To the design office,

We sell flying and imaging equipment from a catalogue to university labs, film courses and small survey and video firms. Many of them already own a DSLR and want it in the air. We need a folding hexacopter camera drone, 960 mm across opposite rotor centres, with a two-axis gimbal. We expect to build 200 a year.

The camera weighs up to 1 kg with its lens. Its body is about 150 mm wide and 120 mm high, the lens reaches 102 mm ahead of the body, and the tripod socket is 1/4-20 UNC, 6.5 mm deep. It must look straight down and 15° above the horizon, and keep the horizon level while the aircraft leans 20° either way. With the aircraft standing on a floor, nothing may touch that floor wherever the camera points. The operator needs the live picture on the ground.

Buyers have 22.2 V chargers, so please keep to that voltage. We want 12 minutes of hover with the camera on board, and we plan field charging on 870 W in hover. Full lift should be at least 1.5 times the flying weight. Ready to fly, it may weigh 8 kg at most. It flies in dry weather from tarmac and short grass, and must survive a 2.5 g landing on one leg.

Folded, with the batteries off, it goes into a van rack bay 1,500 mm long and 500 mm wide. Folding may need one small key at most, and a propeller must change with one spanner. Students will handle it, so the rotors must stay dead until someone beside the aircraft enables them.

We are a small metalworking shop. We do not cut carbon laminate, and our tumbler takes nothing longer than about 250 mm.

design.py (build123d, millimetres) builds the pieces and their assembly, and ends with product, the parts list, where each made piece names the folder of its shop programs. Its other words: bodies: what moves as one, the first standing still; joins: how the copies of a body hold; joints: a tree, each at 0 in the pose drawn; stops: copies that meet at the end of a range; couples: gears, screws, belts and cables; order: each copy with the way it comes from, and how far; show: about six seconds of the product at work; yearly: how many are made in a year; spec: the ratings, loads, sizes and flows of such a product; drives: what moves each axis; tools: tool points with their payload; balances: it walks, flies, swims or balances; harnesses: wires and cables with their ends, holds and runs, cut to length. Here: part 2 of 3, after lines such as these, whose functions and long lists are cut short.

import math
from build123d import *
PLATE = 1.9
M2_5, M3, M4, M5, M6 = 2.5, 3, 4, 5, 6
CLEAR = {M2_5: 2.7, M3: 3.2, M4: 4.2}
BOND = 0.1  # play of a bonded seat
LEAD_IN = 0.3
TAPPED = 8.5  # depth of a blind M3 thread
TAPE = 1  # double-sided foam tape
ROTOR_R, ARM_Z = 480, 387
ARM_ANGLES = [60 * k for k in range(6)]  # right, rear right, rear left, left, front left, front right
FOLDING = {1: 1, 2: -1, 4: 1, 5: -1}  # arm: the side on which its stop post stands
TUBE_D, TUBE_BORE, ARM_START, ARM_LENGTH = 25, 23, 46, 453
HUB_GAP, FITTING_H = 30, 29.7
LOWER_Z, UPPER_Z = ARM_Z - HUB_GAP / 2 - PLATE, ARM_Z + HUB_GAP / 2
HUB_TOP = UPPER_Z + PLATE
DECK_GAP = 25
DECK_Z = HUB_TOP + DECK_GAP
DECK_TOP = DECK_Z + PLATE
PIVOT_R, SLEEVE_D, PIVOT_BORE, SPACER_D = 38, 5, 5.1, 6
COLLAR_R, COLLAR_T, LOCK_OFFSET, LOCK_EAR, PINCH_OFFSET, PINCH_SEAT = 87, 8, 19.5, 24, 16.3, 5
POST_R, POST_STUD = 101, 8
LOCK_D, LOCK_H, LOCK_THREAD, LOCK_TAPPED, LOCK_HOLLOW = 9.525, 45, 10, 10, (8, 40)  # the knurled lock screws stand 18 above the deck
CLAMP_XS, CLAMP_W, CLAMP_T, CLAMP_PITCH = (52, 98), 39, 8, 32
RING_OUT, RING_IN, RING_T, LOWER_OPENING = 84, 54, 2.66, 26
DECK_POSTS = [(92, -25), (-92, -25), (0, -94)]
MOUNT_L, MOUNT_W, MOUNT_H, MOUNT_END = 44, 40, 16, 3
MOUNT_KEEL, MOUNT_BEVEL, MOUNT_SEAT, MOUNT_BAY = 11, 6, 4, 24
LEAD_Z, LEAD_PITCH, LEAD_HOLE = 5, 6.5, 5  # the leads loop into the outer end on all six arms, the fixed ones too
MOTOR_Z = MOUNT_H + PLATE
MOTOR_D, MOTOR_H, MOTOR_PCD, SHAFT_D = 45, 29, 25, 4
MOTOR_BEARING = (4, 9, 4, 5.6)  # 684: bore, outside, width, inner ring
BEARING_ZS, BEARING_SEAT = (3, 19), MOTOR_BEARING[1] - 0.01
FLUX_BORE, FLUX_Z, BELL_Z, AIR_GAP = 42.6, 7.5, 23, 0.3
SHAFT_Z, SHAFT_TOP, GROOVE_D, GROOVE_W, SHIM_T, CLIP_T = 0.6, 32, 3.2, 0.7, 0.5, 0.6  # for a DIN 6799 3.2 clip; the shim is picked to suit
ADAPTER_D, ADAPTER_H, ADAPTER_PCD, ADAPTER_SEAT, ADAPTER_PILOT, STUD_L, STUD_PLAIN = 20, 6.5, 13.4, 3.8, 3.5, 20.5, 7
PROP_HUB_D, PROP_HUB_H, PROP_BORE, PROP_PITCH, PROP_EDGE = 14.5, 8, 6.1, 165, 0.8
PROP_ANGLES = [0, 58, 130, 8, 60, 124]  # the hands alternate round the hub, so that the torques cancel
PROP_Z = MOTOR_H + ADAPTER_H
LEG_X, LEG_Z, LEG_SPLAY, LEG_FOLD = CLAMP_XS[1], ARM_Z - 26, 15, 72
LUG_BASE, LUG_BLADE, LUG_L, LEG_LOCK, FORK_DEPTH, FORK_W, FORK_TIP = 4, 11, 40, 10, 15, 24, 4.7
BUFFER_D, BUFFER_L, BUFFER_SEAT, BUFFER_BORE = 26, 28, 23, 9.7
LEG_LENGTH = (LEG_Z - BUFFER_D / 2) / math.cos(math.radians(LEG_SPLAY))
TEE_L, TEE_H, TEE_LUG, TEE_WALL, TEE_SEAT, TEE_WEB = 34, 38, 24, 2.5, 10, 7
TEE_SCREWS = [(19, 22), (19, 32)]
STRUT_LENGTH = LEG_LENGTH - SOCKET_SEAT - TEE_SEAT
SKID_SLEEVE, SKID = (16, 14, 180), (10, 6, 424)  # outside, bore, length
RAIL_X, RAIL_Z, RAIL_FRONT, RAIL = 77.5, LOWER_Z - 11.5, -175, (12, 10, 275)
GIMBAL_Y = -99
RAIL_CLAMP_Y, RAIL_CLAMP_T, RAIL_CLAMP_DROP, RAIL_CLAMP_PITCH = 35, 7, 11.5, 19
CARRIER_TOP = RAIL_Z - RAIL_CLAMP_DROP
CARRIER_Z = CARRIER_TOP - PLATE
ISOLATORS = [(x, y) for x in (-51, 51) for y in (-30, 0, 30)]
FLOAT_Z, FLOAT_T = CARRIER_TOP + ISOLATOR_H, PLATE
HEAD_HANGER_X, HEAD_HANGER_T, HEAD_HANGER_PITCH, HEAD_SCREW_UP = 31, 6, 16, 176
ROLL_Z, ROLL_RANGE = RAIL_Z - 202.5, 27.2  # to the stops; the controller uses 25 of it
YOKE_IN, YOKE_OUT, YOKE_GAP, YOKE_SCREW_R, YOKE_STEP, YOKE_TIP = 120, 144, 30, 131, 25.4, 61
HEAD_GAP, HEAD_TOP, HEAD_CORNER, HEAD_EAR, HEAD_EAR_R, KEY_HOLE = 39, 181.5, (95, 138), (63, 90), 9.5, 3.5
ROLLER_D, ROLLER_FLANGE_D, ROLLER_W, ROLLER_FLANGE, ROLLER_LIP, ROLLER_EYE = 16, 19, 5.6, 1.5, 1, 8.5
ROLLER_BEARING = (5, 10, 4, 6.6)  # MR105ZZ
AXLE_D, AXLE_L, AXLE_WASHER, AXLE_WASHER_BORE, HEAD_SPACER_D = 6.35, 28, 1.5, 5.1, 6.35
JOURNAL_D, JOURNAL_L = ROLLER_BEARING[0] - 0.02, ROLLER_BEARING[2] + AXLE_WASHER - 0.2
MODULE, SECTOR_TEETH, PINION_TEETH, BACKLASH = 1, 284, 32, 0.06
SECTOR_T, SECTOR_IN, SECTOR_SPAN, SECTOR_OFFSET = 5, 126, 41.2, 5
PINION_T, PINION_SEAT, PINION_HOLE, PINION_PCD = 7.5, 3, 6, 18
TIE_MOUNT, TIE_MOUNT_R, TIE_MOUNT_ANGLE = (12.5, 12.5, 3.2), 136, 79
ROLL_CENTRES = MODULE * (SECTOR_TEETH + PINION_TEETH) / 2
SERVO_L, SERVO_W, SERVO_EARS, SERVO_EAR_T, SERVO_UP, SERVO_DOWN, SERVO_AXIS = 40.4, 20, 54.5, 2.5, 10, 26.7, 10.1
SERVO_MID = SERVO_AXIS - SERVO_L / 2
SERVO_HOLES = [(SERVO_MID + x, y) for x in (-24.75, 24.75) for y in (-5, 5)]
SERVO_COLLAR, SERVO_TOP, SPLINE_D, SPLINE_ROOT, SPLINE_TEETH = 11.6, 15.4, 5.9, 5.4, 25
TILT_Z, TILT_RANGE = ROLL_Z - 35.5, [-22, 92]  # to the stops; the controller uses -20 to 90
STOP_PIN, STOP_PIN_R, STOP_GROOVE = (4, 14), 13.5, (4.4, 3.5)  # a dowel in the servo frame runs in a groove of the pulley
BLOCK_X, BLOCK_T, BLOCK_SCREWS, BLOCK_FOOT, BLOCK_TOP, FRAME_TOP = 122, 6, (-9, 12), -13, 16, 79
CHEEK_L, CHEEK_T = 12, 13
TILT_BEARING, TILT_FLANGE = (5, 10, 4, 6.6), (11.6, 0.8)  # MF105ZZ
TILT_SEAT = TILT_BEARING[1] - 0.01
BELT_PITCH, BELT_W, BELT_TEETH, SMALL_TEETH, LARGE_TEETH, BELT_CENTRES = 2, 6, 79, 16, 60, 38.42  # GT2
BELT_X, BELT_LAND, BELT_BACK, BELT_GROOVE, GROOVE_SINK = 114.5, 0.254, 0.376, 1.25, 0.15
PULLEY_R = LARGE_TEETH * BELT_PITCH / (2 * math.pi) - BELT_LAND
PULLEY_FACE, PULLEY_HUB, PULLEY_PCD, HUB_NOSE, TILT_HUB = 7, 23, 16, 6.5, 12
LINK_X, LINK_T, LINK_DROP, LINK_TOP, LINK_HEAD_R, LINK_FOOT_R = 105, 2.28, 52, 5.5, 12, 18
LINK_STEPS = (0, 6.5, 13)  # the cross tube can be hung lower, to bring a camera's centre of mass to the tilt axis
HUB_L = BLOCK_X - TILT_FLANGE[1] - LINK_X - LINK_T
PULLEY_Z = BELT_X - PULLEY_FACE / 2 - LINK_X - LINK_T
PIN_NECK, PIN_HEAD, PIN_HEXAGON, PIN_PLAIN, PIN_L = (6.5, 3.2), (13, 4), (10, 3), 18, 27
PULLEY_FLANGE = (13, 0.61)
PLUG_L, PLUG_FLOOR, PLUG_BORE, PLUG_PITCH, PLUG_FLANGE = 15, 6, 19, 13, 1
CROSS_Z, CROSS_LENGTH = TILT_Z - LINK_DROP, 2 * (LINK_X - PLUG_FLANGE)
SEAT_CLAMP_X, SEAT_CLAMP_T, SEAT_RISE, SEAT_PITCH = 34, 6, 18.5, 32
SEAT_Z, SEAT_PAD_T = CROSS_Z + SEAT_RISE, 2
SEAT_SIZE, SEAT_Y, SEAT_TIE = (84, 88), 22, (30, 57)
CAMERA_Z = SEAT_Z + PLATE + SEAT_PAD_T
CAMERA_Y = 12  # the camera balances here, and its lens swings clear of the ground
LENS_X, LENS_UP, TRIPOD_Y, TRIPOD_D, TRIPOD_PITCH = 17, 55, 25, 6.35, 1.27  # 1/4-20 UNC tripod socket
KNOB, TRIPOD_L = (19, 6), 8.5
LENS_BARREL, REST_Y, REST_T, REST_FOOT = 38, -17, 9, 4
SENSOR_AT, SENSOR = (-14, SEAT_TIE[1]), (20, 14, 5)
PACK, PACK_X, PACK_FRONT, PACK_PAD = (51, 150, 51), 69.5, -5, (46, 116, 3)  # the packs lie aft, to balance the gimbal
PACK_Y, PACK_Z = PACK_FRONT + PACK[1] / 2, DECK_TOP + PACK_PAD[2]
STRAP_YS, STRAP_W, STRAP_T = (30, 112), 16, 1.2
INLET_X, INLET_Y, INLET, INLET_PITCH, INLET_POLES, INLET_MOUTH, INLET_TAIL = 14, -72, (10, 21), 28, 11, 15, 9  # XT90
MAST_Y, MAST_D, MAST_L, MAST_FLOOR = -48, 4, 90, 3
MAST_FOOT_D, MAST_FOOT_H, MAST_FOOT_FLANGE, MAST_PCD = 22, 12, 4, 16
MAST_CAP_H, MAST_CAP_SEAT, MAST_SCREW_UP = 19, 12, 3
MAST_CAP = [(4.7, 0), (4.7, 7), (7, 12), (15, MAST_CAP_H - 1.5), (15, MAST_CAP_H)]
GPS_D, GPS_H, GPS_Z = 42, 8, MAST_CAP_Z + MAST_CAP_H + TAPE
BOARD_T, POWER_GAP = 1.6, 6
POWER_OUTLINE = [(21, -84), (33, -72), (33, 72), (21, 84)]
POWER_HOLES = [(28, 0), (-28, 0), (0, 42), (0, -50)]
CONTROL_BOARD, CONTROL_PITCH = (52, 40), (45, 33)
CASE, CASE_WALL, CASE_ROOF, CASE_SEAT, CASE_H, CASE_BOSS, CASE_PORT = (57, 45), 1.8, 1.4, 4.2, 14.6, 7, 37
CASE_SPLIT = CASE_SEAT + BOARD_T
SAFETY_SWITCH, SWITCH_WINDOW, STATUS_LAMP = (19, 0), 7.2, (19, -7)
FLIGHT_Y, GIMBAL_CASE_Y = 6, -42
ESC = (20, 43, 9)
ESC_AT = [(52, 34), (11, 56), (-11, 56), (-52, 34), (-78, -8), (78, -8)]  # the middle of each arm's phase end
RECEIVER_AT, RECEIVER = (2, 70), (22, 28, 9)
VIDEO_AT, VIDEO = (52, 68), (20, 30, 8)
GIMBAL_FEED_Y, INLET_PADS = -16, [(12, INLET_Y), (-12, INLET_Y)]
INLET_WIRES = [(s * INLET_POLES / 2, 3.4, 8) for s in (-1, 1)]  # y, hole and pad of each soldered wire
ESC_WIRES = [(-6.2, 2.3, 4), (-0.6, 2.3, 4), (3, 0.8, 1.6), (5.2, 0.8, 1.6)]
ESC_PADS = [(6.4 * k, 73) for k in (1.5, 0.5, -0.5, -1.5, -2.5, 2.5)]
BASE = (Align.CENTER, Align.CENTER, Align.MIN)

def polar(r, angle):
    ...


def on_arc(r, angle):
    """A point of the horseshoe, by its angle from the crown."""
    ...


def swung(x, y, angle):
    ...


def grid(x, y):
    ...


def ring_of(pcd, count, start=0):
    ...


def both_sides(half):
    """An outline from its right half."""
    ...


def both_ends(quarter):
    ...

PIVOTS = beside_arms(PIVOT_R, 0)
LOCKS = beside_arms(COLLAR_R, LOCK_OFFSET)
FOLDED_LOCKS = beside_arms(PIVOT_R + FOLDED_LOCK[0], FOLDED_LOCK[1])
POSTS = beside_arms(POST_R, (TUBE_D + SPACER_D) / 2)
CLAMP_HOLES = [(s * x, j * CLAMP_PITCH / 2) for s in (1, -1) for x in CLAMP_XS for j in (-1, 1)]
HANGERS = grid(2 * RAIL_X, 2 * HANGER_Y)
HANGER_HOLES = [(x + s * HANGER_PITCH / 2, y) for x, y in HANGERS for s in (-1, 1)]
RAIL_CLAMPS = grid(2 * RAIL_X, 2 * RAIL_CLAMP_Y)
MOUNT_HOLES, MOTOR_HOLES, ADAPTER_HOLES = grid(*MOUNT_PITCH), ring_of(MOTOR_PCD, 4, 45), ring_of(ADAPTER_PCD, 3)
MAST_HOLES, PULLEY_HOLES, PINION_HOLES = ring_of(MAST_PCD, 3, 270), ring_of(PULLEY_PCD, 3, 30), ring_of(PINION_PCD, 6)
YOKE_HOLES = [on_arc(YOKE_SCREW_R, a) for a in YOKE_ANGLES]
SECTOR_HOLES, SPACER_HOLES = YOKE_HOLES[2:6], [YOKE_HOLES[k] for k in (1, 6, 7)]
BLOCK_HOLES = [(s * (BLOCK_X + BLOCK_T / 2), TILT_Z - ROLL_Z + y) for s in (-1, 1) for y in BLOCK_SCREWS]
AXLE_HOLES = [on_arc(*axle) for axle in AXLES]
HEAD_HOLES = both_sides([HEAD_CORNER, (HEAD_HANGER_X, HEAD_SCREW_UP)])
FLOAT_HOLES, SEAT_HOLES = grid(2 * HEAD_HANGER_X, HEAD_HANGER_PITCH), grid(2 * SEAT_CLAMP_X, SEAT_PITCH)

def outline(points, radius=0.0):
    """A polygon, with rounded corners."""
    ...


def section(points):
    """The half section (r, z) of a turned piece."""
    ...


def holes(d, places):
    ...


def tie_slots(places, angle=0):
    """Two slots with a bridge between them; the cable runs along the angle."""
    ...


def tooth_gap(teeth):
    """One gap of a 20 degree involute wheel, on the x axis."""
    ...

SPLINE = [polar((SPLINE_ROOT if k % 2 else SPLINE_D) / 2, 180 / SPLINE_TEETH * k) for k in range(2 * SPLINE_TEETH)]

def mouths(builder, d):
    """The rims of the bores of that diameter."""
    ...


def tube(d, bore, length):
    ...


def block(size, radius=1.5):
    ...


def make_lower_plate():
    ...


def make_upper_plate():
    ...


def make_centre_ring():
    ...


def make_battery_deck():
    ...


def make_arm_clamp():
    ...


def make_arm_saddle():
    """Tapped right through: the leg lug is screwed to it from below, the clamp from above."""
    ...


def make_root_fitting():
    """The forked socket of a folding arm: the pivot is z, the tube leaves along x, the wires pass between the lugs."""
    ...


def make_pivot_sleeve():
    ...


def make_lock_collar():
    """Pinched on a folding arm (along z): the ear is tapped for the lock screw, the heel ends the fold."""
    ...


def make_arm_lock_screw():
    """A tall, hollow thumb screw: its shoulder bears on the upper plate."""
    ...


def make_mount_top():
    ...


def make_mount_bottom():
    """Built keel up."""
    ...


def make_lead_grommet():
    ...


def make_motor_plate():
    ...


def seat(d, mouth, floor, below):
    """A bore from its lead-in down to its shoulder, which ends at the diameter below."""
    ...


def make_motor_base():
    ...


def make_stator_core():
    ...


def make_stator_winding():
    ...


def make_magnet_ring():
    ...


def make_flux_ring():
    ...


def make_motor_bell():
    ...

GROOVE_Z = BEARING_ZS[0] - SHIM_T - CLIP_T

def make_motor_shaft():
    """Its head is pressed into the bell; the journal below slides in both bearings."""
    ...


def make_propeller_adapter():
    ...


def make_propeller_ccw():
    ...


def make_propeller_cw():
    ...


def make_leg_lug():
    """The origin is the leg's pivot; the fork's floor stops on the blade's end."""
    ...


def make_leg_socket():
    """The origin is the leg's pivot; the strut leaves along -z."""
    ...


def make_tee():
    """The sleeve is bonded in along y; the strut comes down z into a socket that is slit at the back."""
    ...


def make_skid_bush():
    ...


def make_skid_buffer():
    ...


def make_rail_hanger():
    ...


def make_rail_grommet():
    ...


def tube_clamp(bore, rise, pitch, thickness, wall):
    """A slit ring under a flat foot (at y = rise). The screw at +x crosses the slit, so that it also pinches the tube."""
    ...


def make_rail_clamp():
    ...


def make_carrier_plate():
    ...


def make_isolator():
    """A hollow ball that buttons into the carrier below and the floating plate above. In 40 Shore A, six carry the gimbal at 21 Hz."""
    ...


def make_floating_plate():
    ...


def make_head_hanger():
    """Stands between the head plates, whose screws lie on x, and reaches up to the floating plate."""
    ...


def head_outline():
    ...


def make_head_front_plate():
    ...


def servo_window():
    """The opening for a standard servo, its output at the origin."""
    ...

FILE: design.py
def make_head_rear_plate():
    with BuildPart() as part:
        extrude(head_outline(), amount=PLATE, dir=(0, 0, 1))
        with BuildSketch(Plane((0, ROLL_CENTRES, 0))):
            add(servo_window())
            add(holes(CLEAR[M3], SERVO_HOLES))
        extrude(amount=PLATE, mode=Mode.SUBTRACT)
    return part.part


def make_horseshoe_plate():
    flank, tip = on_arc(YOKE_OUT, 97), (YOKE_IN, -YOKE_TIP - 3)
    with BuildPart() as part:
        with BuildSketch() as face:
            with BuildLine():
                ThreePointArc((0, YOKE_OUT), on_arc(YOKE_OUT, 50), flank)
                ThreePointArc(flank, (135, -41), tip)
                Line(tip, (YOKE_IN, 0))
                ThreePointArc((YOKE_IN, 0), on_arc(YOKE_IN, 45), (0, YOKE_IN))
                Line((0, YOKE_IN), (0, YOKE_OUT))
            make_face()
            mirror(about=Plane.YZ)
            fillet(face.vertices().group_by(Axis.Y)[0], 1.5)
            add(holes(CLEAR[M3], YOKE_HOLES + BLOCK_HOLES), mode=Mode.SUBTRACT)
        extrude(amount=PLATE, dir=(0, 0, 1))
    return part.part


ROLLER_OUTSIDE = [(ROLLER_FLANGE_D / 2, 0), (ROLLER_FLANGE_D / 2, ROLLER_FLANGE), (ROLLER_D / 2, ROLLER_FLANGE), (ROLLER_D / 2, ROLLER_W)]
ROLLER_INSIDE = seat(ROLLER_BEARING[1] - 0.04, 0, ROLLER_W - ROLLER_LIP, ROLLER_EYE)


def make_roller():
    """The tread runs on a horseshoe plate's edge, the flange on its inner face."""
    with BuildPart() as part:
        revolve(section([*ROLLER_OUTSIDE, (ROLLER_EYE / 2, ROLLER_W), *ROLLER_INSIDE[::-1]]))
    return part.part


def pillar(d, length):
    """Round, with a blind M3 thread in each end."""
    with BuildPart() as part:
        Cylinder(d / 2, length, align=BASE)
        with Locations((0, 0, 0), (0, 0, length)):
            Hole(M3 / 2, TAPPED)
    return part.part


JOURNAL = [(AXLE_D / 2, AXLE_L / 2), (JOURNAL_D / 2, AXLE_L / 2), (JOURNAL_D / 2, AXLE_L / 2 + JOURNAL_L - LEAD_IN), (JOURNAL_D / 2 - LEAD_IN, AXLE_L / 2 + JOURNAL_L)]


def make_roller_axle():
    """Each journal carries a bearing and its washer, which the head plate presses against the shoulder."""
    end = JOURNAL[-1][1]
    with BuildPart() as part:
        revolve(section(both_ends(JOURNAL + [(0, end)])))
        with Locations((0, 0, -end), (0, 0, end)):
            Hole(M3 / 2, TAPPED)
    return part.part


def make_axle_washer():
    return tube(AXLE_D, AXLE_WASHER_BORE, AXLE_WASHER)


def make_head_spacer():
    return pillar(HEAD_SPACER_D, HEAD_GAP)


def sector_blank():
    with BuildPart() as part:
        with BuildSketch():
            Circle(MODULE * (SECTOR_TEETH / 2 + 1))
            Circle(SECTOR_IN, mode=Mode.SUBTRACT)
            add(outline(both_sides([(0, 0), on_arc(2 * YOKE_OUT, SECTOR_SPAN)])), mode=Mode.INTERSECT)
            add(holes(CLEAR[M3], SECTOR_HOLES), mode=Mode.SUBTRACT)
        extrude(amount=SECTOR_T)
    return part.part


def make_roll_sector():
    step = 360 / SECTOR_TEETH
    count, gap = math.ceil(SECTOR_SPAN / step), tooth_gap(SECTOR_TEETH)
    with BuildPart() as part:
        add(sector_blank())
        with BuildSketch():
            with Locations(*[Rot(0, 0, 90 + (k + 0.5) * step) for k in range(-count, count)]):
                add(gap)
        extrude(amount=SECTOR_T, mode=Mode.SUBTRACT)
    return part.part


def make_roll_pinion():
    gap = tooth_gap(PINION_TEETH)
    with BuildPart() as part:
        with BuildSketch():
            Circle(MODULE * (PINION_TEETH / 2 + 1))
            with PolarLocations(0, PINION_TEETH, 180 / PINION_TEETH):
                add(gap, mode=Mode.SUBTRACT)
            Circle(CLEAR[M3] / 2, mode=Mode.SUBTRACT)
            add(holes(PINION_HOLE, PINION_HOLES), mode=Mode.SUBTRACT)
        extrude(amount=PINION_T)
        extrude(outline(SPLINE), amount=PINION_SEAT, mode=Mode.SUBTRACT)  # 25-tooth servo spline
    return part.part


# ---------------------------------------------------------------- tilt stage and cradle
def pivot_block(top):
    """Stands between the horseshoe's tips; the tilt axis is z, the inner face z = 0."""
    with BuildPart() as part:
        with BuildSketch():
            add(outline(both_sides([(YOKE_GAP / 2, BLOCK_FOOT), (YOKE_GAP / 2, top)]), 1))
            Circle(TILT_SEAT / 2, mode=Mode.SUBTRACT)
        extrude(amount=-BLOCK_T)
        chamfer(mouths(part, TILT_SEAT), LEAD_IN)
        with Locations(*[Plane((s * YOKE_GAP / 2, y, -BLOCK_T / 2), z_dir=(s, 0, 0)) for s in (-1, 1) for y in BLOCK_SCREWS]):
            Hole(M3 / 2, TAPPED)
    return part.part


def make_bearing_block():
    return pivot_block(BLOCK_TOP)


CHEEK_SCREW = (YOKE_HOLES[0][1] + ROLL_Z - TILT_Z, YOKE_HOLES[0][0] + BLOCK_X)


def make_servo_frame():
    with BuildPart() as part:
        add(pivot_block(FRAME_TOP))
        with Locations((0, CHEEK_SCREW[0], -CHEEK_T)):
            Box(YOKE_GAP, CHEEK_L, CHEEK_T, align=BASE)
        with BuildSketch(Plane((0, BELT_CENTRES, 0), x_dir=(0, -1, 0))):
            add(servo_window())
            add(holes(M3, SERVO_HOLES))
        extrude(amount=-CHEEK_T, mode=Mode.SUBTRACT)
        with Locations(Plane((0, *CHEEK_SCREW), z_dir=(1, 0, 0))):
            Hole(M3 / 2)
        with Locations((0, STOP_PIN_R)):
            Hole(STOP_PIN[0] / 2 - 0.01)
    return part.part


PULLEY_OUTSIDE = [(PULLEY_HUB / 2, 0), (PULLEY_HUB / 2, PULLEY_Z), (PULLEY_R, PULLEY_Z), (PULLEY_R, PULLEY_Z + PULLEY_FACE),
                  (HUB_NOSE / 2, PULLEY_Z + PULLEY_FACE), (HUB_NOSE / 2, HUB_L)]
PULLEY_GROOVES = ring_of(2 * (PULLEY_R - GROOVE_SINK), LARGE_TEETH)


def stop_groove():
    """Its ends meet the stop pin at the ends of the tilt range."""
    play = math.degrees((STOP_GROOVE[0] - STOP_PIN[0]) / 2 / STOP_PIN_R)
    with BuildSketch() as sketch:
        with BuildLine(mode=Mode.PRIVATE):
            middle = CenterArc((0, 0), STOP_PIN_R, 90 + TILT_RANGE[0] + play, TILT_RANGE[1] - TILT_RANGE[0] - 2 * play)
        SlotArc(middle, STOP_GROOVE[0])
    return sketch.sketch


def make_tilt_pulley():
    with BuildPart() as part:
        revolve(section([(M5 / 2, 0), *PULLEY_OUTSIDE, (M5 / 2, HUB_L)]))
        with BuildSketch():
            add(holes(BELT_GROOVE, PULLEY_GROOVES))
            add(holes(M3, PULLEY_HOLES))
        extrude(amount=HUB_L, mode=Mode.SUBTRACT)
        extrude(Plane.XY.offset(PULLEY_Z + PULLEY_FACE) * stop_groove(), amount=STOP_GROOVE[1], dir=(0, 0, -1), mode=Mode.SUBTRACT)
    return part.part


TILT_HUB_OUTSIDE = [(TILT_HUB / 2, 0), (TILT_HUB / 2, PULLEY_Z), (4, PULLEY_Z + 2), (4, HUB_L - 2), (HUB_NOSE / 2, HUB_L - 1), (HUB_NOSE / 2, HUB_L)]


def make_tilt_hub():
    with BuildPart() as part:
        revolve(section([(M5 / 2, 0), *TILT_HUB_OUTSIDE, (M5 / 2, HUB_L)]))
    return part.part


PIN_END = -PIN_NECK[1] - PIN_HEAD[1]
PIN_OUTSIDE = [(PIN_HEAD[0] / 2, PIN_END), (PIN_HEAD[0] / 2, -PIN_NECK[1]), (PIN_NECK[0] / 2, -PIN_NECK[1]), (PIN_NECK[0] / 2, 0), (M5 / 2, 0),
               (M5 / 2, PIN_L - 0.6), (M5 / 2 - 0.6, PIN_L)]


def make_tilt_pin():
    """Solid; its nut takes 2.5 N m. The head stands 0.4 outside the block, so that the cradle ties the horseshoe's tips together."""
    with BuildPart() as part:
        revolve(section([(0, PIN_END), *PIN_OUTSIDE, (0, PIN_L)]))
        with BuildSketch(Plane.XY.offset(PIN_END)):
            Circle(PIN_HEAD[0])
            RegularPolygon(PIN_HEXAGON[0] / 2, 6, major_radius=False, mode=Mode.SUBTRACT)
        extrude(amount=PIN_HEXAGON[1], mode=Mode.SUBTRACT)
    return part.part


def make_pulley_flange():
    """Goes on the small pulley after the belt."""
    return tube(PULLEY_FLANGE[0], CLEAR[M3], PULLEY_FLANGE[1])


def make_cradle_link():
    lean = math.degrees(math.asin((LINK_FOOT_R - LINK_HEAD_R) / (LINK_DROP + LINK_TOP)))
    (fx, fy), (hx, hy) = polar(LINK_FOOT_R, lean), polar(LINK_HEAD_R, lean)
    with BuildPart() as part:
        with BuildSketch():
            add(holes(2 * LINK_HEAD_R, [(0, LINK_TOP)]))
            add(holes(2 * LINK_FOOT_R, [(0, -LINK_DROP)]))
            add(outline(both_sides([(fx, fy - LINK_DROP), (hx, hy + LINK_TOP)])))
            Circle(M5 / 2 + 0.1, mode=Mode.SUBTRACT)
            add(holes(CLEAR[M3] + 0.2, PULLEY_HOLES + both_sides([(PLUG_PITCH / 2, -LINK_DROP - step) for step in LINK_STEPS])), mode=Mode.SUBTRACT)
            with Locations((0, -LINK_DROP / 2)):
                SlotOverall(22, 14, rotation=90, mode=Mode.SUBTRACT)
        extrude(amount=LINK_T)
    return part.part


PLUG_OUTSIDE = [(TUBE_D / 2, 0), (TUBE_D / 2, PLUG_FLANGE), ((TUBE_BORE - BOND) / 2, PLUG_FLANGE), ((TUBE_BORE - BOND) / 2, PLUG_L - 0.5),
                ((TUBE_BORE - BOND) / 2 - 0.5, PLUG_L)]


def make_tube_plug():
    with BuildPart() as part:
        revolve(section([(0, 0), *PLUG_OUTSIDE, (PLUG_BORE / 2, PLUG_L), (PLUG_BORE / 2, PLUG_FLOOR), (0, PLUG_FLOOR)]))
        with GridLocations(PLUG_PITCH, 0, 2, 1):
            Hole(M3 / 2)
    return part.part


def make_seat_clamp():
    return tube_clamp(TUBE_D, SEAT_RISE, SEAT_PITCH, SEAT_CLAMP_T, 3.5)


def tripod_slot():
    """The camera slides fore and aft to balance."""
    with BuildSketch() as sketch:
        with Locations((LENS_X, CAMERA_Y + TRIPOD_Y)):
            SlotOverall(22, TRIPOD_D + 0.35, rotation=90)
    return sketch.sketch


def make_camera_seat():
    with BuildPart() as part:
        with BuildSketch():
            with Locations((0, SEAT_Y)):
                RectangleRounded(*SEAT_SIZE, 5)
            add(tripod_slot(), mode=Mode.SUBTRACT)
            add(holes(CLEAR[M3], SEAT_HOLES + [(LENS_X, REST_Y)]), mode=Mode.SUBTRACT)
            add(tie_slots([SEAT_TIE]), mode=Mode.SUBTRACT)
        extrude(amount=PLATE)
    return part.part


def make_lens_rest():
    """A fork under the lens barrel, which also keeps the camera from turning on its screw."""
    with BuildPart() as part:
        with BuildSketch():
            add(outline(both_sides([(11, 0), (20, 13), (20, 28), (14, 28), (14, 15), (7, REST_FOOT)]), 1.5))
            add(holes(2 * LENS_BARREL + 0.3, [(0, SEAT_PAD_T + LENS_UP)]), mode=Mode.SUBTRACT)
        extrude(amount=REST_T / 2, both=True)
        with Locations(Plane.XZ):
            Hole(CLEAR[M3] / 2 + 0.1)
    return part.part


def make_camera_pad():
    with BuildPart() as part:
        with BuildSketch():
            with Locations((0, SEAT_Y + 10)):
                RectangleRounded(52, 48, 4)
            add(tripod_slot(), mode=Mode.SUBTRACT)
        extrude(amount=SEAT_PAD_T)
    return part.part


KNOB_OUTSIDE = [(KNOB[0] / 2, -KNOB[1]), (KNOB[0] / 2, -0.5), (KNOB[0] / 2 - 0.5, 0), (TRIPOD_D / 2, 0), (TRIPOD_D / 2, TRIPOD_L - 0.8), (TRIPOD_D / 2 - 0.8, TRIPOD_L)]


def make_camera_screw():
    with BuildPart() as part:
        revolve(section([(0, -KNOB[1]), *KNOB_OUTSIDE, (0, TRIPOD_L)]))
    return part.part


# ---------------------------------------------------------------- mast, boards and cases
MAST_FOOT = [(MAST_FOOT_D / 2, 0), (MAST_FOOT_D / 2, MAST_FOOT_FLANGE), (5.5, MAST_FOOT_FLANGE), (3.5, MAST_FOOT_H)]


def make_mast_foot():
    bore = (MAST_D + BOND) / 2
    with BuildPart() as part:
        revolve(section([(0, 0), *MAST_FOOT, (bore, MAST_FOOT_H), (bore, MAST_FLOOR), (0, MAST_FLOOR)]))
        with Locations(*MAST_HOLES):
            Hole(M2_5 / 2)
    return part.part


def make_mast():
    return tube(MAST_D, 0, MAST_L)


def make_mast_cap():
    bore = (MAST_D + BOND) / 2
    with BuildPart() as part:
        revolve(section([(bore, 0), *MAST_CAP, (0, MAST_CAP_H), (0, MAST_CAP_SEAT), (bore, MAST_CAP_SEAT)]))
        with BuildSketch(Plane.YZ):  # the screw that keeps the compass pointing ahead
            add(holes(M2_5, [(0, MAST_SCREW_UP)]))
        extrude(amount=MAST_D + 1, mode=Mode.SUBTRACT)
    return part.part


def make_pack_pad():
    with BuildPart() as part:
        add(block(PACK_PAD, 4))
        with Locations((0, FOLDED_LOCKS[0][1] - PACK_Y)):  # passes the lock screw of a folded arm
            Hole(LOCK_D / 2 + 3)
    return part.part


def make_power_board():
    with BuildPart() as part:
        with BuildSketch():
            add(outline(both_sides(POWER_OUTLINE)))
            add(holes(CLEAR[M3], POWER_HOLES), mode=Mode.SUBTRACT)
            for pads, wires in ((INLET_PADS, INLET_WIRES), (ESC_PADS, ESC_WIRES)):
                for along, hole, _ in wires:
                    add(holes(hole, [(x, y + along) for x, y in pads]), mode=Mode.SUBTRACT)
        extrude(amount=BOARD_T)
    return part.part


def control_board():
    with BuildPart() as part:
        with BuildSketch():
            Rectangle(*CONTROL_BOARD)
            add(holes(CLEAR[M2_5], grid(*CONTROL_PITCH)), mode=Mode.SUBTRACT)
        extrude(amount=BOARD_T)
    return part.part


def make_flight_board():
    return control_board()


def make_gimbal_board():
    return control_board()


def case_corners():
    with BuildSketch() as sketch:
        with GridLocations(CONTROL_PITCH[0] + 2, CONTROL_PITCH[1] + 2, 2, 2):
            RectangleRounded(CASE_BOSS + 1, CASE_BOSS + 1, 0.7)
    return sketch.sketch


def make_case_tray():
    with BuildPart() as part:
        add(block((*CASE, CASE_SPLIT), 2.5))
        with Locations((0, 0, CASE_WALL)):
            Box(CASE[0] - 2 * CASE_WALL, CASE[1] - 2 * CASE_WALL, CASE_H, align=BASE, mode=Mode.SUBTRACT)
        extrude(case_corners(), amount=CASE_SEAT)
        with Locations(*[Plane((x, y, 0), z_dir=(0, 0, -1)) for x, y in grid(*CONTROL_PITCH)]):
            CounterBoreHole(1.3, 2.4, 2.1)
    return part.part


def make_case_lid():
    height = CASE_H - CASE_SPLIT
    with BuildPart() as part:
        add(block((*CASE, height), 2.5))
        chamfer(part.edges().group_by(Axis.Z)[-1], 0.6)
        with BuildSketch():
            Rectangle(CASE[0] - 2 * CASE_WALL, CASE[1] - 2 * CASE_WALL)
            Rectangle(CASE_PORT, 2 * CASE[1])
            add(case_corners(), mode=Mode.SUBTRACT)
            add(holes(1.8, grid(*CONTROL_PITCH)))
        extrude(amount=height - CASE_ROOF, mode=Mode.SUBTRACT)
        with Locations(SAFETY_SWITCH):
            Box(SWITCH_WINDOW, SWITCH_WINDOW, CASE_H, align=BASE, mode=Mode.SUBTRACT)
        with Locations(STATUS_LAMP):
            Hole(1.25)
    return part.part

# ---------------------------------------------------------------- bought parts
def screw(d, length, button=False):
    """ISO 4762, or ISO 7380 with a button head."""
    head, height, key = {M3: (5.7, 1.65, 2), M4: (7.6, 2.2, 2.5)}[d] if button else {M2_5: (4.5, 2.5, 2), M3: (5.5, 3, 2.5), M4: (7, 4, 3)}[d]
    crown = [(head / 2, 0.15 * height), (0.455 * head, 0.4 * height), (0.23 * head, height)] if button else [(head / 2, 0.9 * height), (0.45 * head, height)]
    with BuildPart() as part:
        revolve(section([(0, -length), (0.38 * d, -length), (d / 2, 0.12 * d - length), (d / 2, 0), (head / 2, 0), *crown, (0, height)]))
        with BuildSketch(Plane.XY.offset(height)):
            RegularPolygon(key / 2, 6, major_radius=False)
        extrude(amount=-0.55 * height, mode=Mode.SUBTRACT)
    return part.part


def make_case_screw():
    """Pan-head tapping screw 2.2 x 9.5."""
    with BuildPart() as part:
        revolve(section([(0, -9.5), (0.2, -9.5), (1.1, -7.7), (1.1, 0), (2.1, 0), (2.1, 1), (1.4, 1.8), (0, 1.8)]))
    return part.part


def make_stop_post():
    with BuildPart() as part:
        Cylinder(SPACER_D / 2, HUB_GAP, align=BASE)
        Cylinder(M3 / 2, HUB_GAP + POST_STUD, align=BASE)
        Hole(M3 / 2, TAPPED)
    return part.part


def lock_nut(d):
    """ISO 10511."""
    flats, hexagon, height = {M3: (5.5, 2.4, 4), M5: (8, 4.7, 6.2), M6: (10, 5.2, 7)}[d]
    with BuildPart() as part:
        with BuildSketch():
            RegularPolygon(flats / 2, 6, major_radius=False)
        extrude(amount=hexagon)
        with Locations((0, 0, hexagon)):
            Cone(0.47 * flats, 0.4 * flats, height - hexagon, align=BASE)
        Hole(d / 2)
    return part.part


def inner_ring(bore, outside, width, shoulder):
    return tube(shoulder, bore, width)


def outer_ring(bore, outside, width, shoulder, flange=None):
    """With the balls and shields."""
    with BuildPart() as part:
        add(tube(outside, outside - 1.6, width))
        with BuildSketch(Plane.XY.offset(0.3)):
            Circle(outside / 2 - 0.5)
            Circle(shoulder / 2 + 0.05, mode=Mode.SUBTRACT)
        extrude(amount=width - 0.6)
        if flange:
            add(tube(flange[0], outside - 1, flange[1]))
    return part.part


def make_shaft_clip():
    """DIN 6799 3.2."""
    with BuildPart() as part:
        with BuildSketch():
            Circle(3.5)
            Circle(GROOVE_D / 2, mode=Mode.SUBTRACT)
            add(outline(both_ends([(0, 1.35), (1.5, 1.35), (4, 2)])), mode=Mode.SUBTRACT)
        extrude(amount=CLIP_T)
    return part.part


SERVO_FLOOR = 6


def make_servo_case():
    with BuildPart() as part:
        with BuildSketch(Plane((SERVO_MID, 0, SERVO_FLOOR - SERVO_DOWN))):
            RectangleRounded(SERVO_L, SERVO_W, 1.5)
        extrude(amount=SERVO_UP + SERVO_DOWN - SERVO_FLOOR)
        with BuildSketch():
            with Locations((SERVO_MID, 0)):
                RectangleRounded(SERVO_EARS, SERVO_W, 1.6)
            add(holes(4.4, SERVO_HOLES), mode=Mode.SUBTRACT)
        extrude(amount=SERVO_EAR_T)
        Cylinder(6.5, SERVO_COLLAR, align=BASE)
        with Locations((0, 0, SERVO_COLLAR)):
            Hole(SPLINE_D / 2 + 0.05, 6)
    return part.part


def make_servo_floor():
    with BuildPart() as part:
        with BuildSketch(Plane((SERVO_MID, 0, -SERVO_DOWN))):
            RectangleRounded(SERVO_L, SERVO_W, 1.5)
        extrude(amount=SERVO_FLOOR)
        chamfer(part.edges().group_by(Axis.Z)[0], 0.6)
    return part.part


def make_servo_output():
    with BuildPart() as part:
        with Locations((0, 0, SERVO_COLLAR - 6)):
            Cylinder(SPLINE_D / 2, 6, align=BASE)
        extrude(Plane.XY.offset(SERVO_COLLAR) * outline([(0.99 * x, 0.99 * y) for x, y in SPLINE]), amount=SERVO_TOP - SERVO_COLLAR)
        with Locations((0, 0, SERVO_TOP)):
            Hole(M3 / 2, 5.5)
    return part.part


SMALL_PULLEY_L = PULLEY_FACE + PULLEY_FLANGE[1]
SMALL_PULLEY_Z = BLOCK_X + BLOCK_T + SERVO_EAR_T - BELT_X - PULLEY_FACE / 2 - PULLEY_FLANGE[1]


def make_servo_pulley():
    r = SMALL_TEETH * BELT_PITCH / (2 * math.pi) - BELT_LAND
    with BuildPart() as part:
        with BuildSketch():
            Circle(r)
            add(holes(BELT_GROOVE, ring_of(2 * (r - GROOVE_SINK), SMALL_TEETH, 180 / SMALL_TEETH)), mode=Mode.SUBTRACT)
        extrude(amount=SMALL_PULLEY_L)
        Cylinder(PULLEY_FLANGE[0] / 2, PULLEY_FLANGE[1], align=BASE)
        extrude(outline(SPLINE), amount=SERVO_TOP - SMALL_PULLEY_Z, mode=Mode.SUBTRACT)
        Hole(CLEAR[M3] / 2)
    return part.part


def make_tilt_belt():
    """Round the large pulley at the origin and the small one up y."""
    large, small = (n * BELT_PITCH / (2 * math.pi) for n in (LARGE_TEETH, SMALL_TEETH))
    lean = math.degrees(math.asin((large - small) / BELT_CENTRES))
    wrap, run = large * math.radians(90 + lean), BELT_CENTRES * math.cos(math.radians(lean))

    def loop(out):
        (ax, ay), (bx, by) = polar(large + out, lean), polar(small + out, lean)
        by += BELT_CENTRES
        with BuildSketch() as sketch:
            with BuildLine():
                ThreePointArc((-ax, ay), (0, -large - out), (ax, ay))
                Line((ax, ay), (bx, by))
                ThreePointArc((bx, by), (0, BELT_CENTRES + small + out), (-bx, by))
                Line((-bx, by), (-ax, ay))
            make_face()
        return sketch.sketch

    def tooth(s):
        sink = BELT_LAND + GROOVE_SINK
        if s <= wrap:
            return polar(large - sink, math.degrees(s / large) - 90)
        if s <= wrap + run:
            return swung(large - sink, s - wrap, lean)
        x, y = polar(small - sink, lean + math.degrees((s - wrap - run) / small))
        return x, y + BELT_CENTRES

    teeth = [tooth(0)] + both_sides([tooth(k * BELT_PITCH) for k in range(1, BELT_TEETH // 2 + 1)])
    with BuildPart() as part:
        with BuildSketch():
            add(loop(BELT_BACK))
            add(loop(-BELT_LAND), mode=Mode.SUBTRACT)
            add(holes(BELT_GROOVE - 0.14, teeth))
        extrude(amount=BELT_W / 2, both=True)
    return part.part


CAMERA_FRONT, CAMERA_BACK, LENS_MOUNT, LENS_L = 0, 46, 14, 88
BAYONET = [(0, -5), (27, -5), (27, -3), (25, -3), (25, 0)]


def make_camera_body():
    """Stands on z = 0, with the body's front at y = 0."""
    front = [(-74, 0), (77, 0), (77, 76), (69, 90), (44, 98), (-12, 99), (-24, 95), (-52, 95), (-69, 90), (-74, 80)]
    with BuildPart() as part:
        extrude(Plane.XZ.offset(-CAMERA_BACK) * outline(front, 8), amount=CAMERA_BACK - CAMERA_FRONT)
        fillet(part.faces().filter_by(Axis.Y).edges(), 5)
        for z, width, fore, aft, radius in ((80, 72, -13, 44, 9), (98, 62, -14, 47, 9), (110, 50, -17, 46, 9), (118, 42, -8, 43, 9), (120, 32, -2, 40, 7)):
            with BuildSketch(Plane((LENS_X, (fore + aft) / 2, z))):  # prism housing and flash
                RectangleRounded(width, aft - fore, radius)
        loft(ruled=True)
        for z, width, fore in ((0, 29, -20), (4, 35, -24), (70, 36, -26), (80, 34, -22), (90, 24, -4)):
            with BuildSketch(Plane((-57.5, (fore + 22) / 2, z))):  # grip
                RectangleRounded(width, 22 - fore, 11)
        loft(ruled=True)
        with BuildSketch(Plane.XZ.offset(-4)):  # mirror box
            with Locations((LENS_X, LENS_UP - 4)):
                RectangleRounded(82, 90, 30)
        extrude(amount=LENS_MOUNT + 4)
        mount = Plane.XZ.offset(LENS_MOUNT).shift_origin((LENS_X, -LENS_MOUNT, LENS_UP))
        revolve(mount * section(BAYONET + [(0, 0)]), Axis(mount.origin, mount.z_dir), mode=Mode.SUBTRACT)
        with BuildSketch(Plane((-35, 20, 92))):  # mode dial
            Circle(12)
            with PolarLocations(12.3, 20):
                Circle(0.9, mode=Mode.SUBTRACT)
        extrude(amount=11)
        with Locations(Plane((-55, -13, 83), z_dir=(0, -0.5, 1))):  # shutter button
            Cylinder(5, 7)
        with Locations(Plane((-59, -25, 62), z_dir=(0, -1, 0)), Plane((-33, CAMERA_FRONT, 81), z_dir=(0, -1, 0))):  # remote sensor and timer lamp
            Hole(2.5, 1.5)
        with Locations(Plane((LENS_X + 46, CAMERA_FRONT, LENS_UP - 6), z_dir=(0, -1, 0))):  # lens release
            Cylinder(4, 12)
        with Locations(Plane((-55, 1, 86), z_dir=(0, -1, 0))):  # main dial
            Cylinder(7, 4)
        with Locations((LENS_X, CAMERA_BACK + 2, 100)):  # eyepiece
            Box(36, 10, 22)
        with Locations((LENS_X, CAMERA_BACK + 7, 100)):
            Box(22, 6, 13, mode=Mode.SUBTRACT)
        with Locations((LENS_X, 30, 120)):  # flash shoe
            Box(18, 20, 3, mode=Mode.SUBTRACT)
        with Locations((LENS_X, -16, 106)):  # flash window
            Box(30, 3, 7, mode=Mode.SUBTRACT)
        with BuildSketch(Plane.XZ.offset(-CAMERA_BACK)):  # screen
            with Locations((20, 45)):
                RectangleRounded(80, 56, 3)
        extrude(amount=0.8, mode=Mode.SUBTRACT)
        with BuildSketch(Plane.XZ.offset(-CAMERA_BACK)):  # keys
            add(holes(24, [(-44, 38)]))
            add(holes(7, [(-32, 64), (-46, 78), (-60, 76), (-32, 14)]))
        extrude(amount=-1.2)
        with Locations((LENS_X, TRIPOD_Y, 0)):
            Hole(TRIPOD_D / 2, 6.5)
    return part.part


def make_camera_lens():
    with BuildPart() as part:
        revolve(section([*BAYONET, (34, 0), (34, 6), (LENS_BARREL, 10), (LENS_BARREL, 22), (40, 23), (40, 52), (38.5, 53), (38.5, 62), (41, 64), (41, 78), (39.5, 79), (39.5, LENS_L),
                         (36, LENS_L), (36, LENS_L - 3), (31, LENS_L - 3), (30, LENS_L - 5), (26, LENS_L - 5), (23.5, LENS_L - 7.5),
                         (24.5, LENS_L - 8), (24.5, LENS_L - 9), (0, LENS_L - 9)]))
        with Locations((0, 0, 37.5)):  # ribs of the zoom ring
            with PolarLocations(40, 36):
                Box(1.6, 2.4, 25, mode=Mode.SUBTRACT)
    return part.part


def make_lens_glass():
    with BuildPart() as part:
        with BuildSketch(Plane.XZ):
            with BuildLine():
                Polyline((0, 6), (0, 0), (24.5, 0), (24.5, 1))
                TangentArc((0, 6), (24.5, 1), tangent=(1, 0))
            make_face()
        revolve()
    return part.part


def wrapped(size, radius):
    """A unit in shrink sleeve."""
    with BuildPart() as part:
        Box(*size, align=BASE)
        fillet(part.edges(), radius)
    return part.part


def make_pack_strap():
    """Round the pack and the deck; a closed loop without its overlap"""
    high = PLATE + PACK_PAD[2] + PACK[2]
    with BuildPart() as part:
        with BuildSketch(Plane.XZ) as loop:
            add(outline(both_sides([(PACK[0] / 2, 0), (PACK[0] / 2, high)])))
            fillet(loop.vertices().group_by(Axis.Y)[-1], 5)
            inside = loop.sketch_local
            offset(amount=STRAP_T)
            add(inside, mode=Mode.SUBTRACT)
        extrude(amount=STRAP_W / 2, both=True)
    return part.part


def make_battery_inlet():
    with BuildPart() as part:
        with BuildSketch():
            RectangleRounded(INLET[0] + 1, INLET_PITCH + 6, 3)
            add(holes(M2_5, both_ends([(0, INLET_PITCH / 2)])), mode=Mode.SUBTRACT)
        extrude(amount=4)
        with BuildSketch(Plane.XY.offset(4 - INLET_TAIL)):
            RectangleRounded(*INLET, 1.5)
        extrude(amount=INLET_MOUTH + INLET_TAIL - 4)
        extrude(holes(5.5, both_ends([(0, INLET_POLES / 2)])), amount=-INLET_TAIL)
    return part.part


def make_tie_mount():
    with BuildPart() as part:
        add(block((*TIE_MOUNT[:2], 1)))
        Box(6, 6, TIE_MOUNT[2], align=BASE)
        with Locations((0, 0, 1)):
            Box(3.2, 6, 1.3, align=BASE, mode=Mode.SUBTRACT)
    return part.part


def make_gps_puck():
    with BuildPart() as part:
        Cylinder(GPS_D / 2, GPS_H, align=BASE)
        fillet(part.edges().group_by(Axis.Z)[-1], 5)
        fillet(part.edges().group_by(Axis.Z)[0], 1)
        with Locations((0, 8 - GPS_D / 2, GPS_H)):  # the lamp marks the front
            Cone(2.5, 1.5, 2, align=BASE)
    return part.part


def radio(size, aerials, d, length):
    """A module with its aerials trailing aft."""
    with BuildPart() as part:
        add(block(size))
        with BuildSketch(Plane.XZ.offset(-size[1] / 2)):
            add(holes(d, [(x, size[2] / 2) for x in aerials]))
        extrude(amount=-length)
    return part.part


# ---------------------------------------------------------------- places
UP, DOWN, RIGHT, LEFT, AFT, FORE = [0, 0, 1], [0, 0, -1], [1, 0, 0], [-1, 0, 0], [0, 1, 0], [0, -1, 0]
FLIP, ALONG_X, FACING = Rot(180, 0, 0), Location(Plane.YZ), Location(Plane.XZ)
SIDES = (1, -1)  # right, left
ARMS = [Pos(0, 0, ARM_Z) * Rot(0, 0, a) for a in ARM_ANGLES]
TIPS = [arm * Pos(ROTOR_R, 0, 0) for arm in ARMS]
MOTORS = [tip * Pos(0, 0, MOTOR_Z) for tip in TIPS]
PROPS = [motor * Pos(0, 0, PROP_Z + PROP_HUB_H / 2) * Rot(0, 0, p - a) for motor, p, a in zip(MOTORS, PROP_ANGLES, ARM_ANGLES)]
COLLARS = [ARMS[k] * Pos(COLLAR_R, 0, 0) * Rot(90 - 90 * side, 0, 0) * ALONG_X for k, side in FOLDING.items()]
LEGS = [Pos(s * LEG_X, 0, LEG_Z) * Rot(0, -s * LEG_SPLAY, 0) for s in SIDES]
FEET = [leg * Pos(0, 0, -LEG_LENGTH) for leg in LEGS]
SKID_ENDS = [foot * Rot(a, 0, 0) for foot in FEET for a in (90, -90)]
GIMBAL = Pos(0, GIMBAL_Y, 0)
ROLL = GIMBAL * Pos(0, 0, ROLL_Z) * FACING  # x right, y up, z toward the nose
TILT = GIMBAL * Pos(0, 0, TILT_Z)
TILT_ENDS = [TILT * Rot(0, 0, a) * ALONG_X for a in (0, 180)]  # z outward: right, left
ROLL_SERVO = ROLL * Pos(0, ROLL_CENTRES, -HEAD_GAP / 2 - PLATE - SERVO_EAR_T)
ROLL_OUTPUT = ROLL_SERVO * Rot(0, 0, 180 / PINION_TEETH)
TILT_SERVO = TILT * ALONG_X * Pos(0, BELT_CENTRES, -BLOCK_X - BLOCK_T - SERVO_EAR_T) * Rot(0, 0, -90)
CAMERA = GIMBAL * Pos(0, CAMERA_Y, CAMERA_Z)
LENS = CAMERA * Pos(LENS_X, -LENS_MOUNT, LENS_UP) * FACING
CASES = [Pos(0, FLIGHT_Y, DECK_TOP + TAPE), Pos(0, GIMBAL_CASE_Y, CARRIER_Z - TAPE) * Rot(0, 0, 90) * FLIP]
ESCS = [Pos(x, y + ESC[1] / 2, HUB_TOP + TAPE) for x, y in ESC_AT]
RECEIVER_PLACE = Pos(*RECEIVER_AT, DECK_TOP + TAPE)
VIDEO_PLACE = Pos(*VIDEO_AT, LOWER_Z - TAPE) * Rot(0, 180, 0)
SENSOR_PLACE = GIMBAL * Pos(*SENSOR_AT, SEAT_Z - TAPE) * FLIP
TIE_MOUNTS = [ROLL * Rot(0, 0, -s * TIE_MOUNT_ANGLE) * Pos(0, TIE_MOUNT_R, -YOKE_GAP / 2 - PLATE) * FLIP for s in SIDES]
UNDER = Pos(0, 0, -TAPE)


def at(points, z, turn=Rot(0, 0, 0)):
    return [Pos(x, y, z) * turn for x, y in points]


def fore_and_aft(points, z):
    """Places on the gimbal's front and rear plates, z pointing outward."""
    return [ROLL * p for p in at(points, z) + at(points, -z, FLIP)]


AXLE_ENDS = fore_and_aft(AXLE_HOLES, AXLE_L / 2)

if __name__ == "__main__":
    arm_tube, leg_strut, cross_tube = (tube(TUBE_D, TUBE_BORE, length) for length in (ARM_LENGTH, STRUT_LENGTH, CROSS_LENGTH))
    arm_clamp, arm_saddle, arm_lock, stop_post = make_arm_clamp(), make_arm_saddle(), make_arm_lock_screw(), make_stop_post()
    root_fitting, pivot_sleeve, lock_collar = make_root_fitting(), make_pivot_sleeve(), make_lock_collar()
    mount_top, mount_bottom, motor_plate, lead_grommet = make_mount_top(), make_mount_bottom(), make_motor_plate(), make_lead_grommet()
    motor_base, stator_core, stator_winding, magnet_ring = make_motor_base(), make_stator_core(), make_stator_winding(), make_magnet_ring()
    flux_ring, motor_bell, motor_shaft, shaft_clip = make_flux_ring(), make_motor_bell(), make_motor_shaft(), make_shaft_clip()
    adapter, propeller_cw, propeller_ccw = make_propeller_adapter(), make_propeller_cw(), make_propeller_ccw()
    leg_lug, leg_socket, tee = make_leg_lug(), make_leg_socket(), make_tee()
    skid_sleeve, skid, skid_bush, skid_buffer = tube(*SKID_SLEEVE), tube(*SKID), make_skid_bush(), make_skid_buffer()
    rail, rail_hanger, rail_grommet, rail_clamp = tube(*RAIL), make_rail_hanger(), make_rail_grommet(), make_rail_clamp()
    isolator, head_hanger, head_spacer, horseshoe = make_isolator(), make_head_hanger(), make_head_spacer(), make_horseshoe_plate()
    roller, roller_axle, axle_washer = make_roller(), make_roller_axle(), make_axle_washer()
    servo_case, servo_floor, servo_output = make_servo_case(), make_servo_floor(), make_servo_output()
    tilt_pin, cradle_link, tube_plug, seat_clamp = make_tilt_pin(), make_cradle_link(), make_tube_plug(), make_seat_clamp()
    pack, pack_pad, pack_strap, inlet = wrapped(PACK, 5), make_pack_pad(), make_pack_strap(), make_battery_inlet()
    case_tray, case_lid, case_tape = make_case_tray(), make_case_lid(), block((36, 40, TAPE))
    esc, esc_tape = wrapped(ESC, 1.5), block((ESC[0] - 3, ESC[1] - 3, TAPE))
    motor_inner, motor_outer, shaft_shim = inner_ring(*MOTOR_BEARING), outer_ring(*MOTOR_BEARING), tube(5.6, 4.05, SHIM_T)
    roller_inner, roller_outer = inner_ring(*ROLLER_BEARING), outer_ring(*ROLLER_BEARING)
    tilt_inner, tilt_outer = inner_ring(*TILT_BEARING), outer_ring(*TILT_BEARING, TILT_FLANGE)
    small_cap = {length: screw(M2_5, length) for length in (4, 6, 8, 12, 25)}
    cap = {length: screw(M3, length) for length in (8, 10, 12, 20, 25)}
    button = {length: screw(M3, length, button=True) for length in (6, 8, 12, 16, 20, 25)}
    leg_lock, leg_pin = screw(M4, 25, button=True), tube(M4, 0, FORK_W)
    nut = {d: lock_nut(d) for d in (M3, M5, M6)}
    washer = {M3: tube(7, 3.2, 0.5), M6: tube(12, 6.4, 1.6)}
    plain = {length: tube(SPACER_D, CLEAR[M3], length) for length in (SECTOR_OFFSET, POWER_GAP)}
    tapped = {length: tube(SPACER_D, M3, length) for length in (20, DECK_GAP, YOKE_GAP)}
    yoke_face, head_face, sector_z = YOKE_GAP / 2 + PLATE, HEAD_GAP / 2 + PLATE, SECTOR_OFFSET - YOKE_GAP / 2
    bearing_x, link_face = BLOCK_X - TILT_FLANGE[1], LINK_X + LINK_T

    assembly = Compound(children=[
        Pos(0, 0, LOWER_Z) * make_lower_plate(),  # Lower plate-1
        Pos(0, 0, UPPER_Z) * make_upper_plate(),  # Upper plate-1
        Pos(0, 0, HUB_TOP) * make_centre_ring(),  # Centre ring-1
        Pos(0, 0, DECK_Z) * make_battery_deck(),  # Battery deck-1
        *[arm * Pos(ARM_START, 0, 0) * ALONG_X * arm_tube for arm in ARMS],  # Arm tube
        *[arm * Pos(x, 0, 0) * FLIP * ALONG_X * arm_saddle for arm in ARMS[::3] for x in CLAMP_XS],  # Arm saddle
        *[arm * Pos(x, 0, 0) * ALONG_X * arm_clamp for arm in ARMS[::3] for x in CLAMP_XS],  # Arm clamp
        *[p * cap[25] for p in at(CLAMP_HOLES, HUB_TOP)],  # Clamp screw
        *[p * button[12] for p in at(CLAMP_HOLES, LOWER_Z - LUG_BASE, FLIP)],  # Lug screw
        *[p * button[8] for p in at(PIVOTS, LOWER_Z, FLIP)],  # Pivot foot screw
        *[ARMS[k] * Pos(PIVOT_R, 0, 0) * root_fitting for k in FOLDING],  # Root fitting
        *[p * pivot_sleeve for p in at(PIVOTS, LOWER_Z + PLATE)],  # Pivot sleeve
        *[p * cap[12] for p in at(PIVOTS, HUB_TOP + RING_T)],  # Pivot screw
        *[p * lock_collar for p in COLLARS],  # Lock collar
        *[p * Pos(-PINCH_OFFSET, PINCH_SEAT, 0) * Rot(-90, 0, 0) * small_cap[12] for p in COLLARS],  # Collar screw
        *[p * arm_lock for p in at(LOCKS, HUB_TOP)],  # Arm lock screw
        *[p * stop_post for p in at(POSTS, LOWER_Z + PLATE)],  # Stop post
        *[p * button[8] for p in at(POSTS, LOWER_Z, FLIP)],  # Post screw
        *[p * tapped[DECK_GAP] for p in at(POSTS + DECK_POSTS, HUB_TOP)],  # Deck spacer
        *[p * button[8] for p in at(POSTS + DECK_POSTS, DECK_TOP) + at(DECK_POSTS, UPPER_Z, FLIP)],  # Deck screw
        *[p * mount_top for p in TIPS],  # Mount top
        *[p * Pos((MOUNT_L - MOUNT_END) / 2, n * LEAD_PITCH, LEAD_Z) * ALONG_X * lead_grommet for p in TIPS for n in (-1, 0, 1)],  # Lead grommet
        *[p * FLIP * mount_bottom for p in TIPS],  # Mount bottom
        *[tip * p * small_cap[12] for tip in TIPS for p in at(MOUNT_HOLES, -MOUNT_SEAT, FLIP)],  # Mount screw
        *[p * Pos(0, 0, MOUNT_H) * motor_plate for p in TIPS],  # Motor plate
        *[tip * p * small_cap[6] for tip in TIPS for p in at(MOUNT_HOLES, MOTOR_Z)],  # Motor plate screw
        *[tip * p * button[6] for tip in TIPS for p in at(MOTOR_HOLES, MOUNT_H, FLIP)],  # Motor screw
        *[p * motor_base for p in MOTORS],  # Motor base
        *[p * stator_core for p in MOTORS],  # Stator core
        *[p * stator_winding for p in MOTORS],  # Stator winding
        *[p * Pos(0, 0, z) * motor_outer for p in MOTORS for z in BEARING_ZS],  # Motor bearing outer
        *[p * Pos(0, 0, z) * motor_inner for p in MOTORS for z in BEARING_ZS],  # Motor bearing inner
        *[p * magnet_ring for p in MOTORS],  # Magnet ring
        *[p * Pos(0, 0, FLUX_Z) * flux_ring for p in MOTORS],  # Flux ring
        *[p * motor_bell for p in MOTORS],  # Motor bell
        *[p * motor_shaft for p in MOTORS],  # Motor shaft
        *[p * Pos(0, 0, GROOVE_Z + CLIP_T) * shaft_shim for p in MOTORS],  # Shaft shim
        *[p * Pos(0, 0, GROOVE_Z) * shaft_clip for p in MOTORS],  # Shaft clip
        *[p * Pos(0, 0, MOTOR_H) * adapter for p in MOTORS],  # Propeller adapter
        *[motor * p * small_cap[8] for motor in MOTORS for p in at(ADAPTER_HOLES, MOTOR_H + ADAPTER_SEAT)],  # Adapter screw
        *[p * propeller_cw for p in PROPS[0::2]],  # Propeller CW
        *[p * propeller_ccw for p in PROPS[1::2]],  # Propeller CCW
        *[p * Pos(0, 0, PROP_HUB_H / 2) * washer[M6] for p in PROPS],  # Propeller washer
        *[p * Pos(0, 0, PROP_HUB_H / 2 + 1.6) * nut[M6] for p in PROPS],  # Propeller nut
        *[Rot(0, 0, a) * Pos(LEG_X, 0, LEG_Z) * leg_lug for a in (0, 180)],  # Leg lug
        *[p * leg_socket for p in LEGS],  # Leg socket
        *[p * Pos(0, FORK_W / 2, 0) * FACING * leg_pin for p in LEGS],  # Leg pin
        *[p * Pos(0, -FORK_W / 2, -LEG_LOCK) * FACING * leg_lock for p in LEGS],  # Leg lock screw
        *[p * Pos(0, 0, TEE_SEAT) * leg_strut for p in FEET],  # Leg strut
        *[p * tee for p in FEET],  # Tee
        *[foot * ALONG_X * p * cap[20] for foot in FEET for p in at(TEE_SCREWS, TEE_WEB + 0.5)],  # Tee screw
        *[foot * ALONG_X * p * washer[M3] for foot in FEET for p in at(TEE_SCREWS, TEE_WEB) + at(TEE_SCREWS, -TEE_WEB, FLIP)],  # Tee washer
        *[foot * ALONG_X * p * nut[M3] for foot in FEET for p in at(TEE_SCREWS, -TEE_WEB - 0.5, FLIP)],  # Tee nut
        *[p * Pos(0, SKID_SLEEVE[2] / 2, 0) * FACING * skid_sleeve for p in FEET],  # Skid sleeve
        *[p * Pos(0, SKID[2] / 2, 0) * FACING * skid for p in FEET],  # Skid
        *[p * Pos(0, 0, SKID_SLEEVE[2] / 2) * FLIP * skid_bush for p in SKID_ENDS],  # Skid bush
        *[p * Pos(0, 0, SKID[2] / 2 - BUFFER_SEAT) * skid_buffer for p in SKID_ENDS],  # Skid buffer
        *[Pos(s * RAIL_X, RAIL_FRONT + RAIL[2], RAIL_Z) * FACING * rail for s in (-1, 1)],  # Rail
        *[p * rail_hanger for p in at(HANGERS, RAIL_Z, FACING)],  # Rail hanger
        *[p * rail_grommet for p in at(HANGERS, RAIL_Z, FACING)],  # Rail grommet
        *[p * button[6] for p in at(HANGER_HOLES, LOWER_Z + PLATE)],  # Hanger screw
        *[GIMBAL * Pos(x, y, RAIL_Z) * Rot(0, 0, 0 if x > 0 else 180) * FLIP * FACING * rail_clamp for x, y in RAIL_CLAMPS],  # Rail clamp
        *[GIMBAL * p * button[8] for p in at(grid(2 * RAIL_X - RAIL_CLAMP_PITCH, 2 * RAIL_CLAMP_Y), CARRIER_Z, FLIP)],  # Carrier screw
        *[GIMBAL * p * button[20] for p in at(grid(2 * RAIL_X + RAIL_CLAMP_PITCH, 2 * RAIL_CLAMP_Y), CARRIER_Z, FLIP)],  # Rail pinch screw
        GIMBAL * Pos(0, 0, CARRIER_Z) * make_carrier_plate(),  # Carrier plate-1
        *[GIMBAL * p * isolator for p in at(ISOLATORS, CARRIER_TOP)],  # Isolator
        GIMBAL * Pos(0, 0, FLOAT_Z) * make_floating_plate(),  # Floating plate-1
        *[GIMBAL * p * button[8] for p in at(FLOAT_HOLES, FLOAT_Z + FLOAT_T)],  # Floating plate screw
        *[GIMBAL * Pos(s * HEAD_HANGER_X, 0, ROLL_Z + HEAD_SCREW_UP) * ALONG_X * head_hanger for s in SIDES],  # Head hanger
        ROLL * Pos(0, 0, HEAD_GAP / 2) * make_head_front_plate(),  # Head front plate-1
        ROLL * Pos(0, 0, -head_face) * make_head_rear_plate(),  # Head rear plate-1
        *[ROLL * p * head_spacer for p in at(both_sides([HEAD_CORNER]), -HEAD_GAP / 2)],  # Head spacer
        *[p * button[8] for p in fore_and_aft(HEAD_HOLES, head_face)],  # Head screw
        *[ROLL * p * roller_axle for p in at(AXLE_HOLES, 0)],  # Roller axle
        *[p * roller_inner for p in AXLE_ENDS],  # Roller bearing inner
        *[p * roller_outer for p in AXLE_ENDS],  # Roller bearing outer
        *[p * Pos(0, 0, ROLLER_BEARING[2] + ROLLER_LIP - ROLLER_W) * roller for p in AXLE_ENDS],  # Roller
        *[p * Pos(0, 0, ROLLER_BEARING[2]) * axle_washer for p in AXLE_ENDS],  # Axle washer
        *[p * button[8] for p in fore_and_aft(AXLE_HOLES, head_face)],  # Axle screw
        *[ROLL * Pos(0, 0, z) * horseshoe for z in (YOKE_GAP / 2, -yoke_face)],  # Horseshoe plate
        *[ROLL * p * tapped[YOKE_GAP] for p in at(SPACER_HOLES, -YOKE_GAP / 2)],  # Horseshoe spacer
        *[ROLL * p * button[8] for p in at(SPACER_HOLES + BLOCK_HOLES, yoke_face) + at(SPACER_HOLES[2:] + BLOCK_HOLES, -yoke_face, FLIP)],  # Horseshoe screw
        *[ROLL * p * plain[SECTOR_OFFSET] for p in at(SPACER_HOLES[:2], -yoke_face, FLIP)],  # Roll stop
        *[ROLL * p * button[12] for p in at(SPACER_HOLES[:2], -yoke_face - SECTOR_OFFSET, FLIP)],  # Roll stop screw
        *[p * button[6] for p in fore_and_aft(YOKE_HOLES[:1], yoke_face)],  # Cheek screw
        *[p * make_tie_mount() for p in TIE_MOUNTS],  # Tie mount
        ROLL * Pos(0, 0, sector_z) * make_roll_sector(),  # Roll sector-1
        *[ROLL * p * plain[SECTOR_OFFSET] for p in at(SECTOR_HOLES, -YOKE_GAP / 2)],  # Sector rear spacer
        *[ROLL * p * tapped[20] for p in at(SECTOR_HOLES, sector_z + SECTOR_T)],  # Sector front spacer
        *[ROLL * p * button[20] for p in at(SECTOR_HOLES, -yoke_face, FLIP)],  # Sector rear screw

        *[ROLL * p * button[8] for p in at(SECTOR_HOLES, yoke_face)],  # Sector front screw
        *[p * servo_case for p in (ROLL_SERVO, TILT_SERVO)],  # Servo case
        *[p * servo_floor for p in (ROLL_SERVO, TILT_SERVO)],  # Servo floor
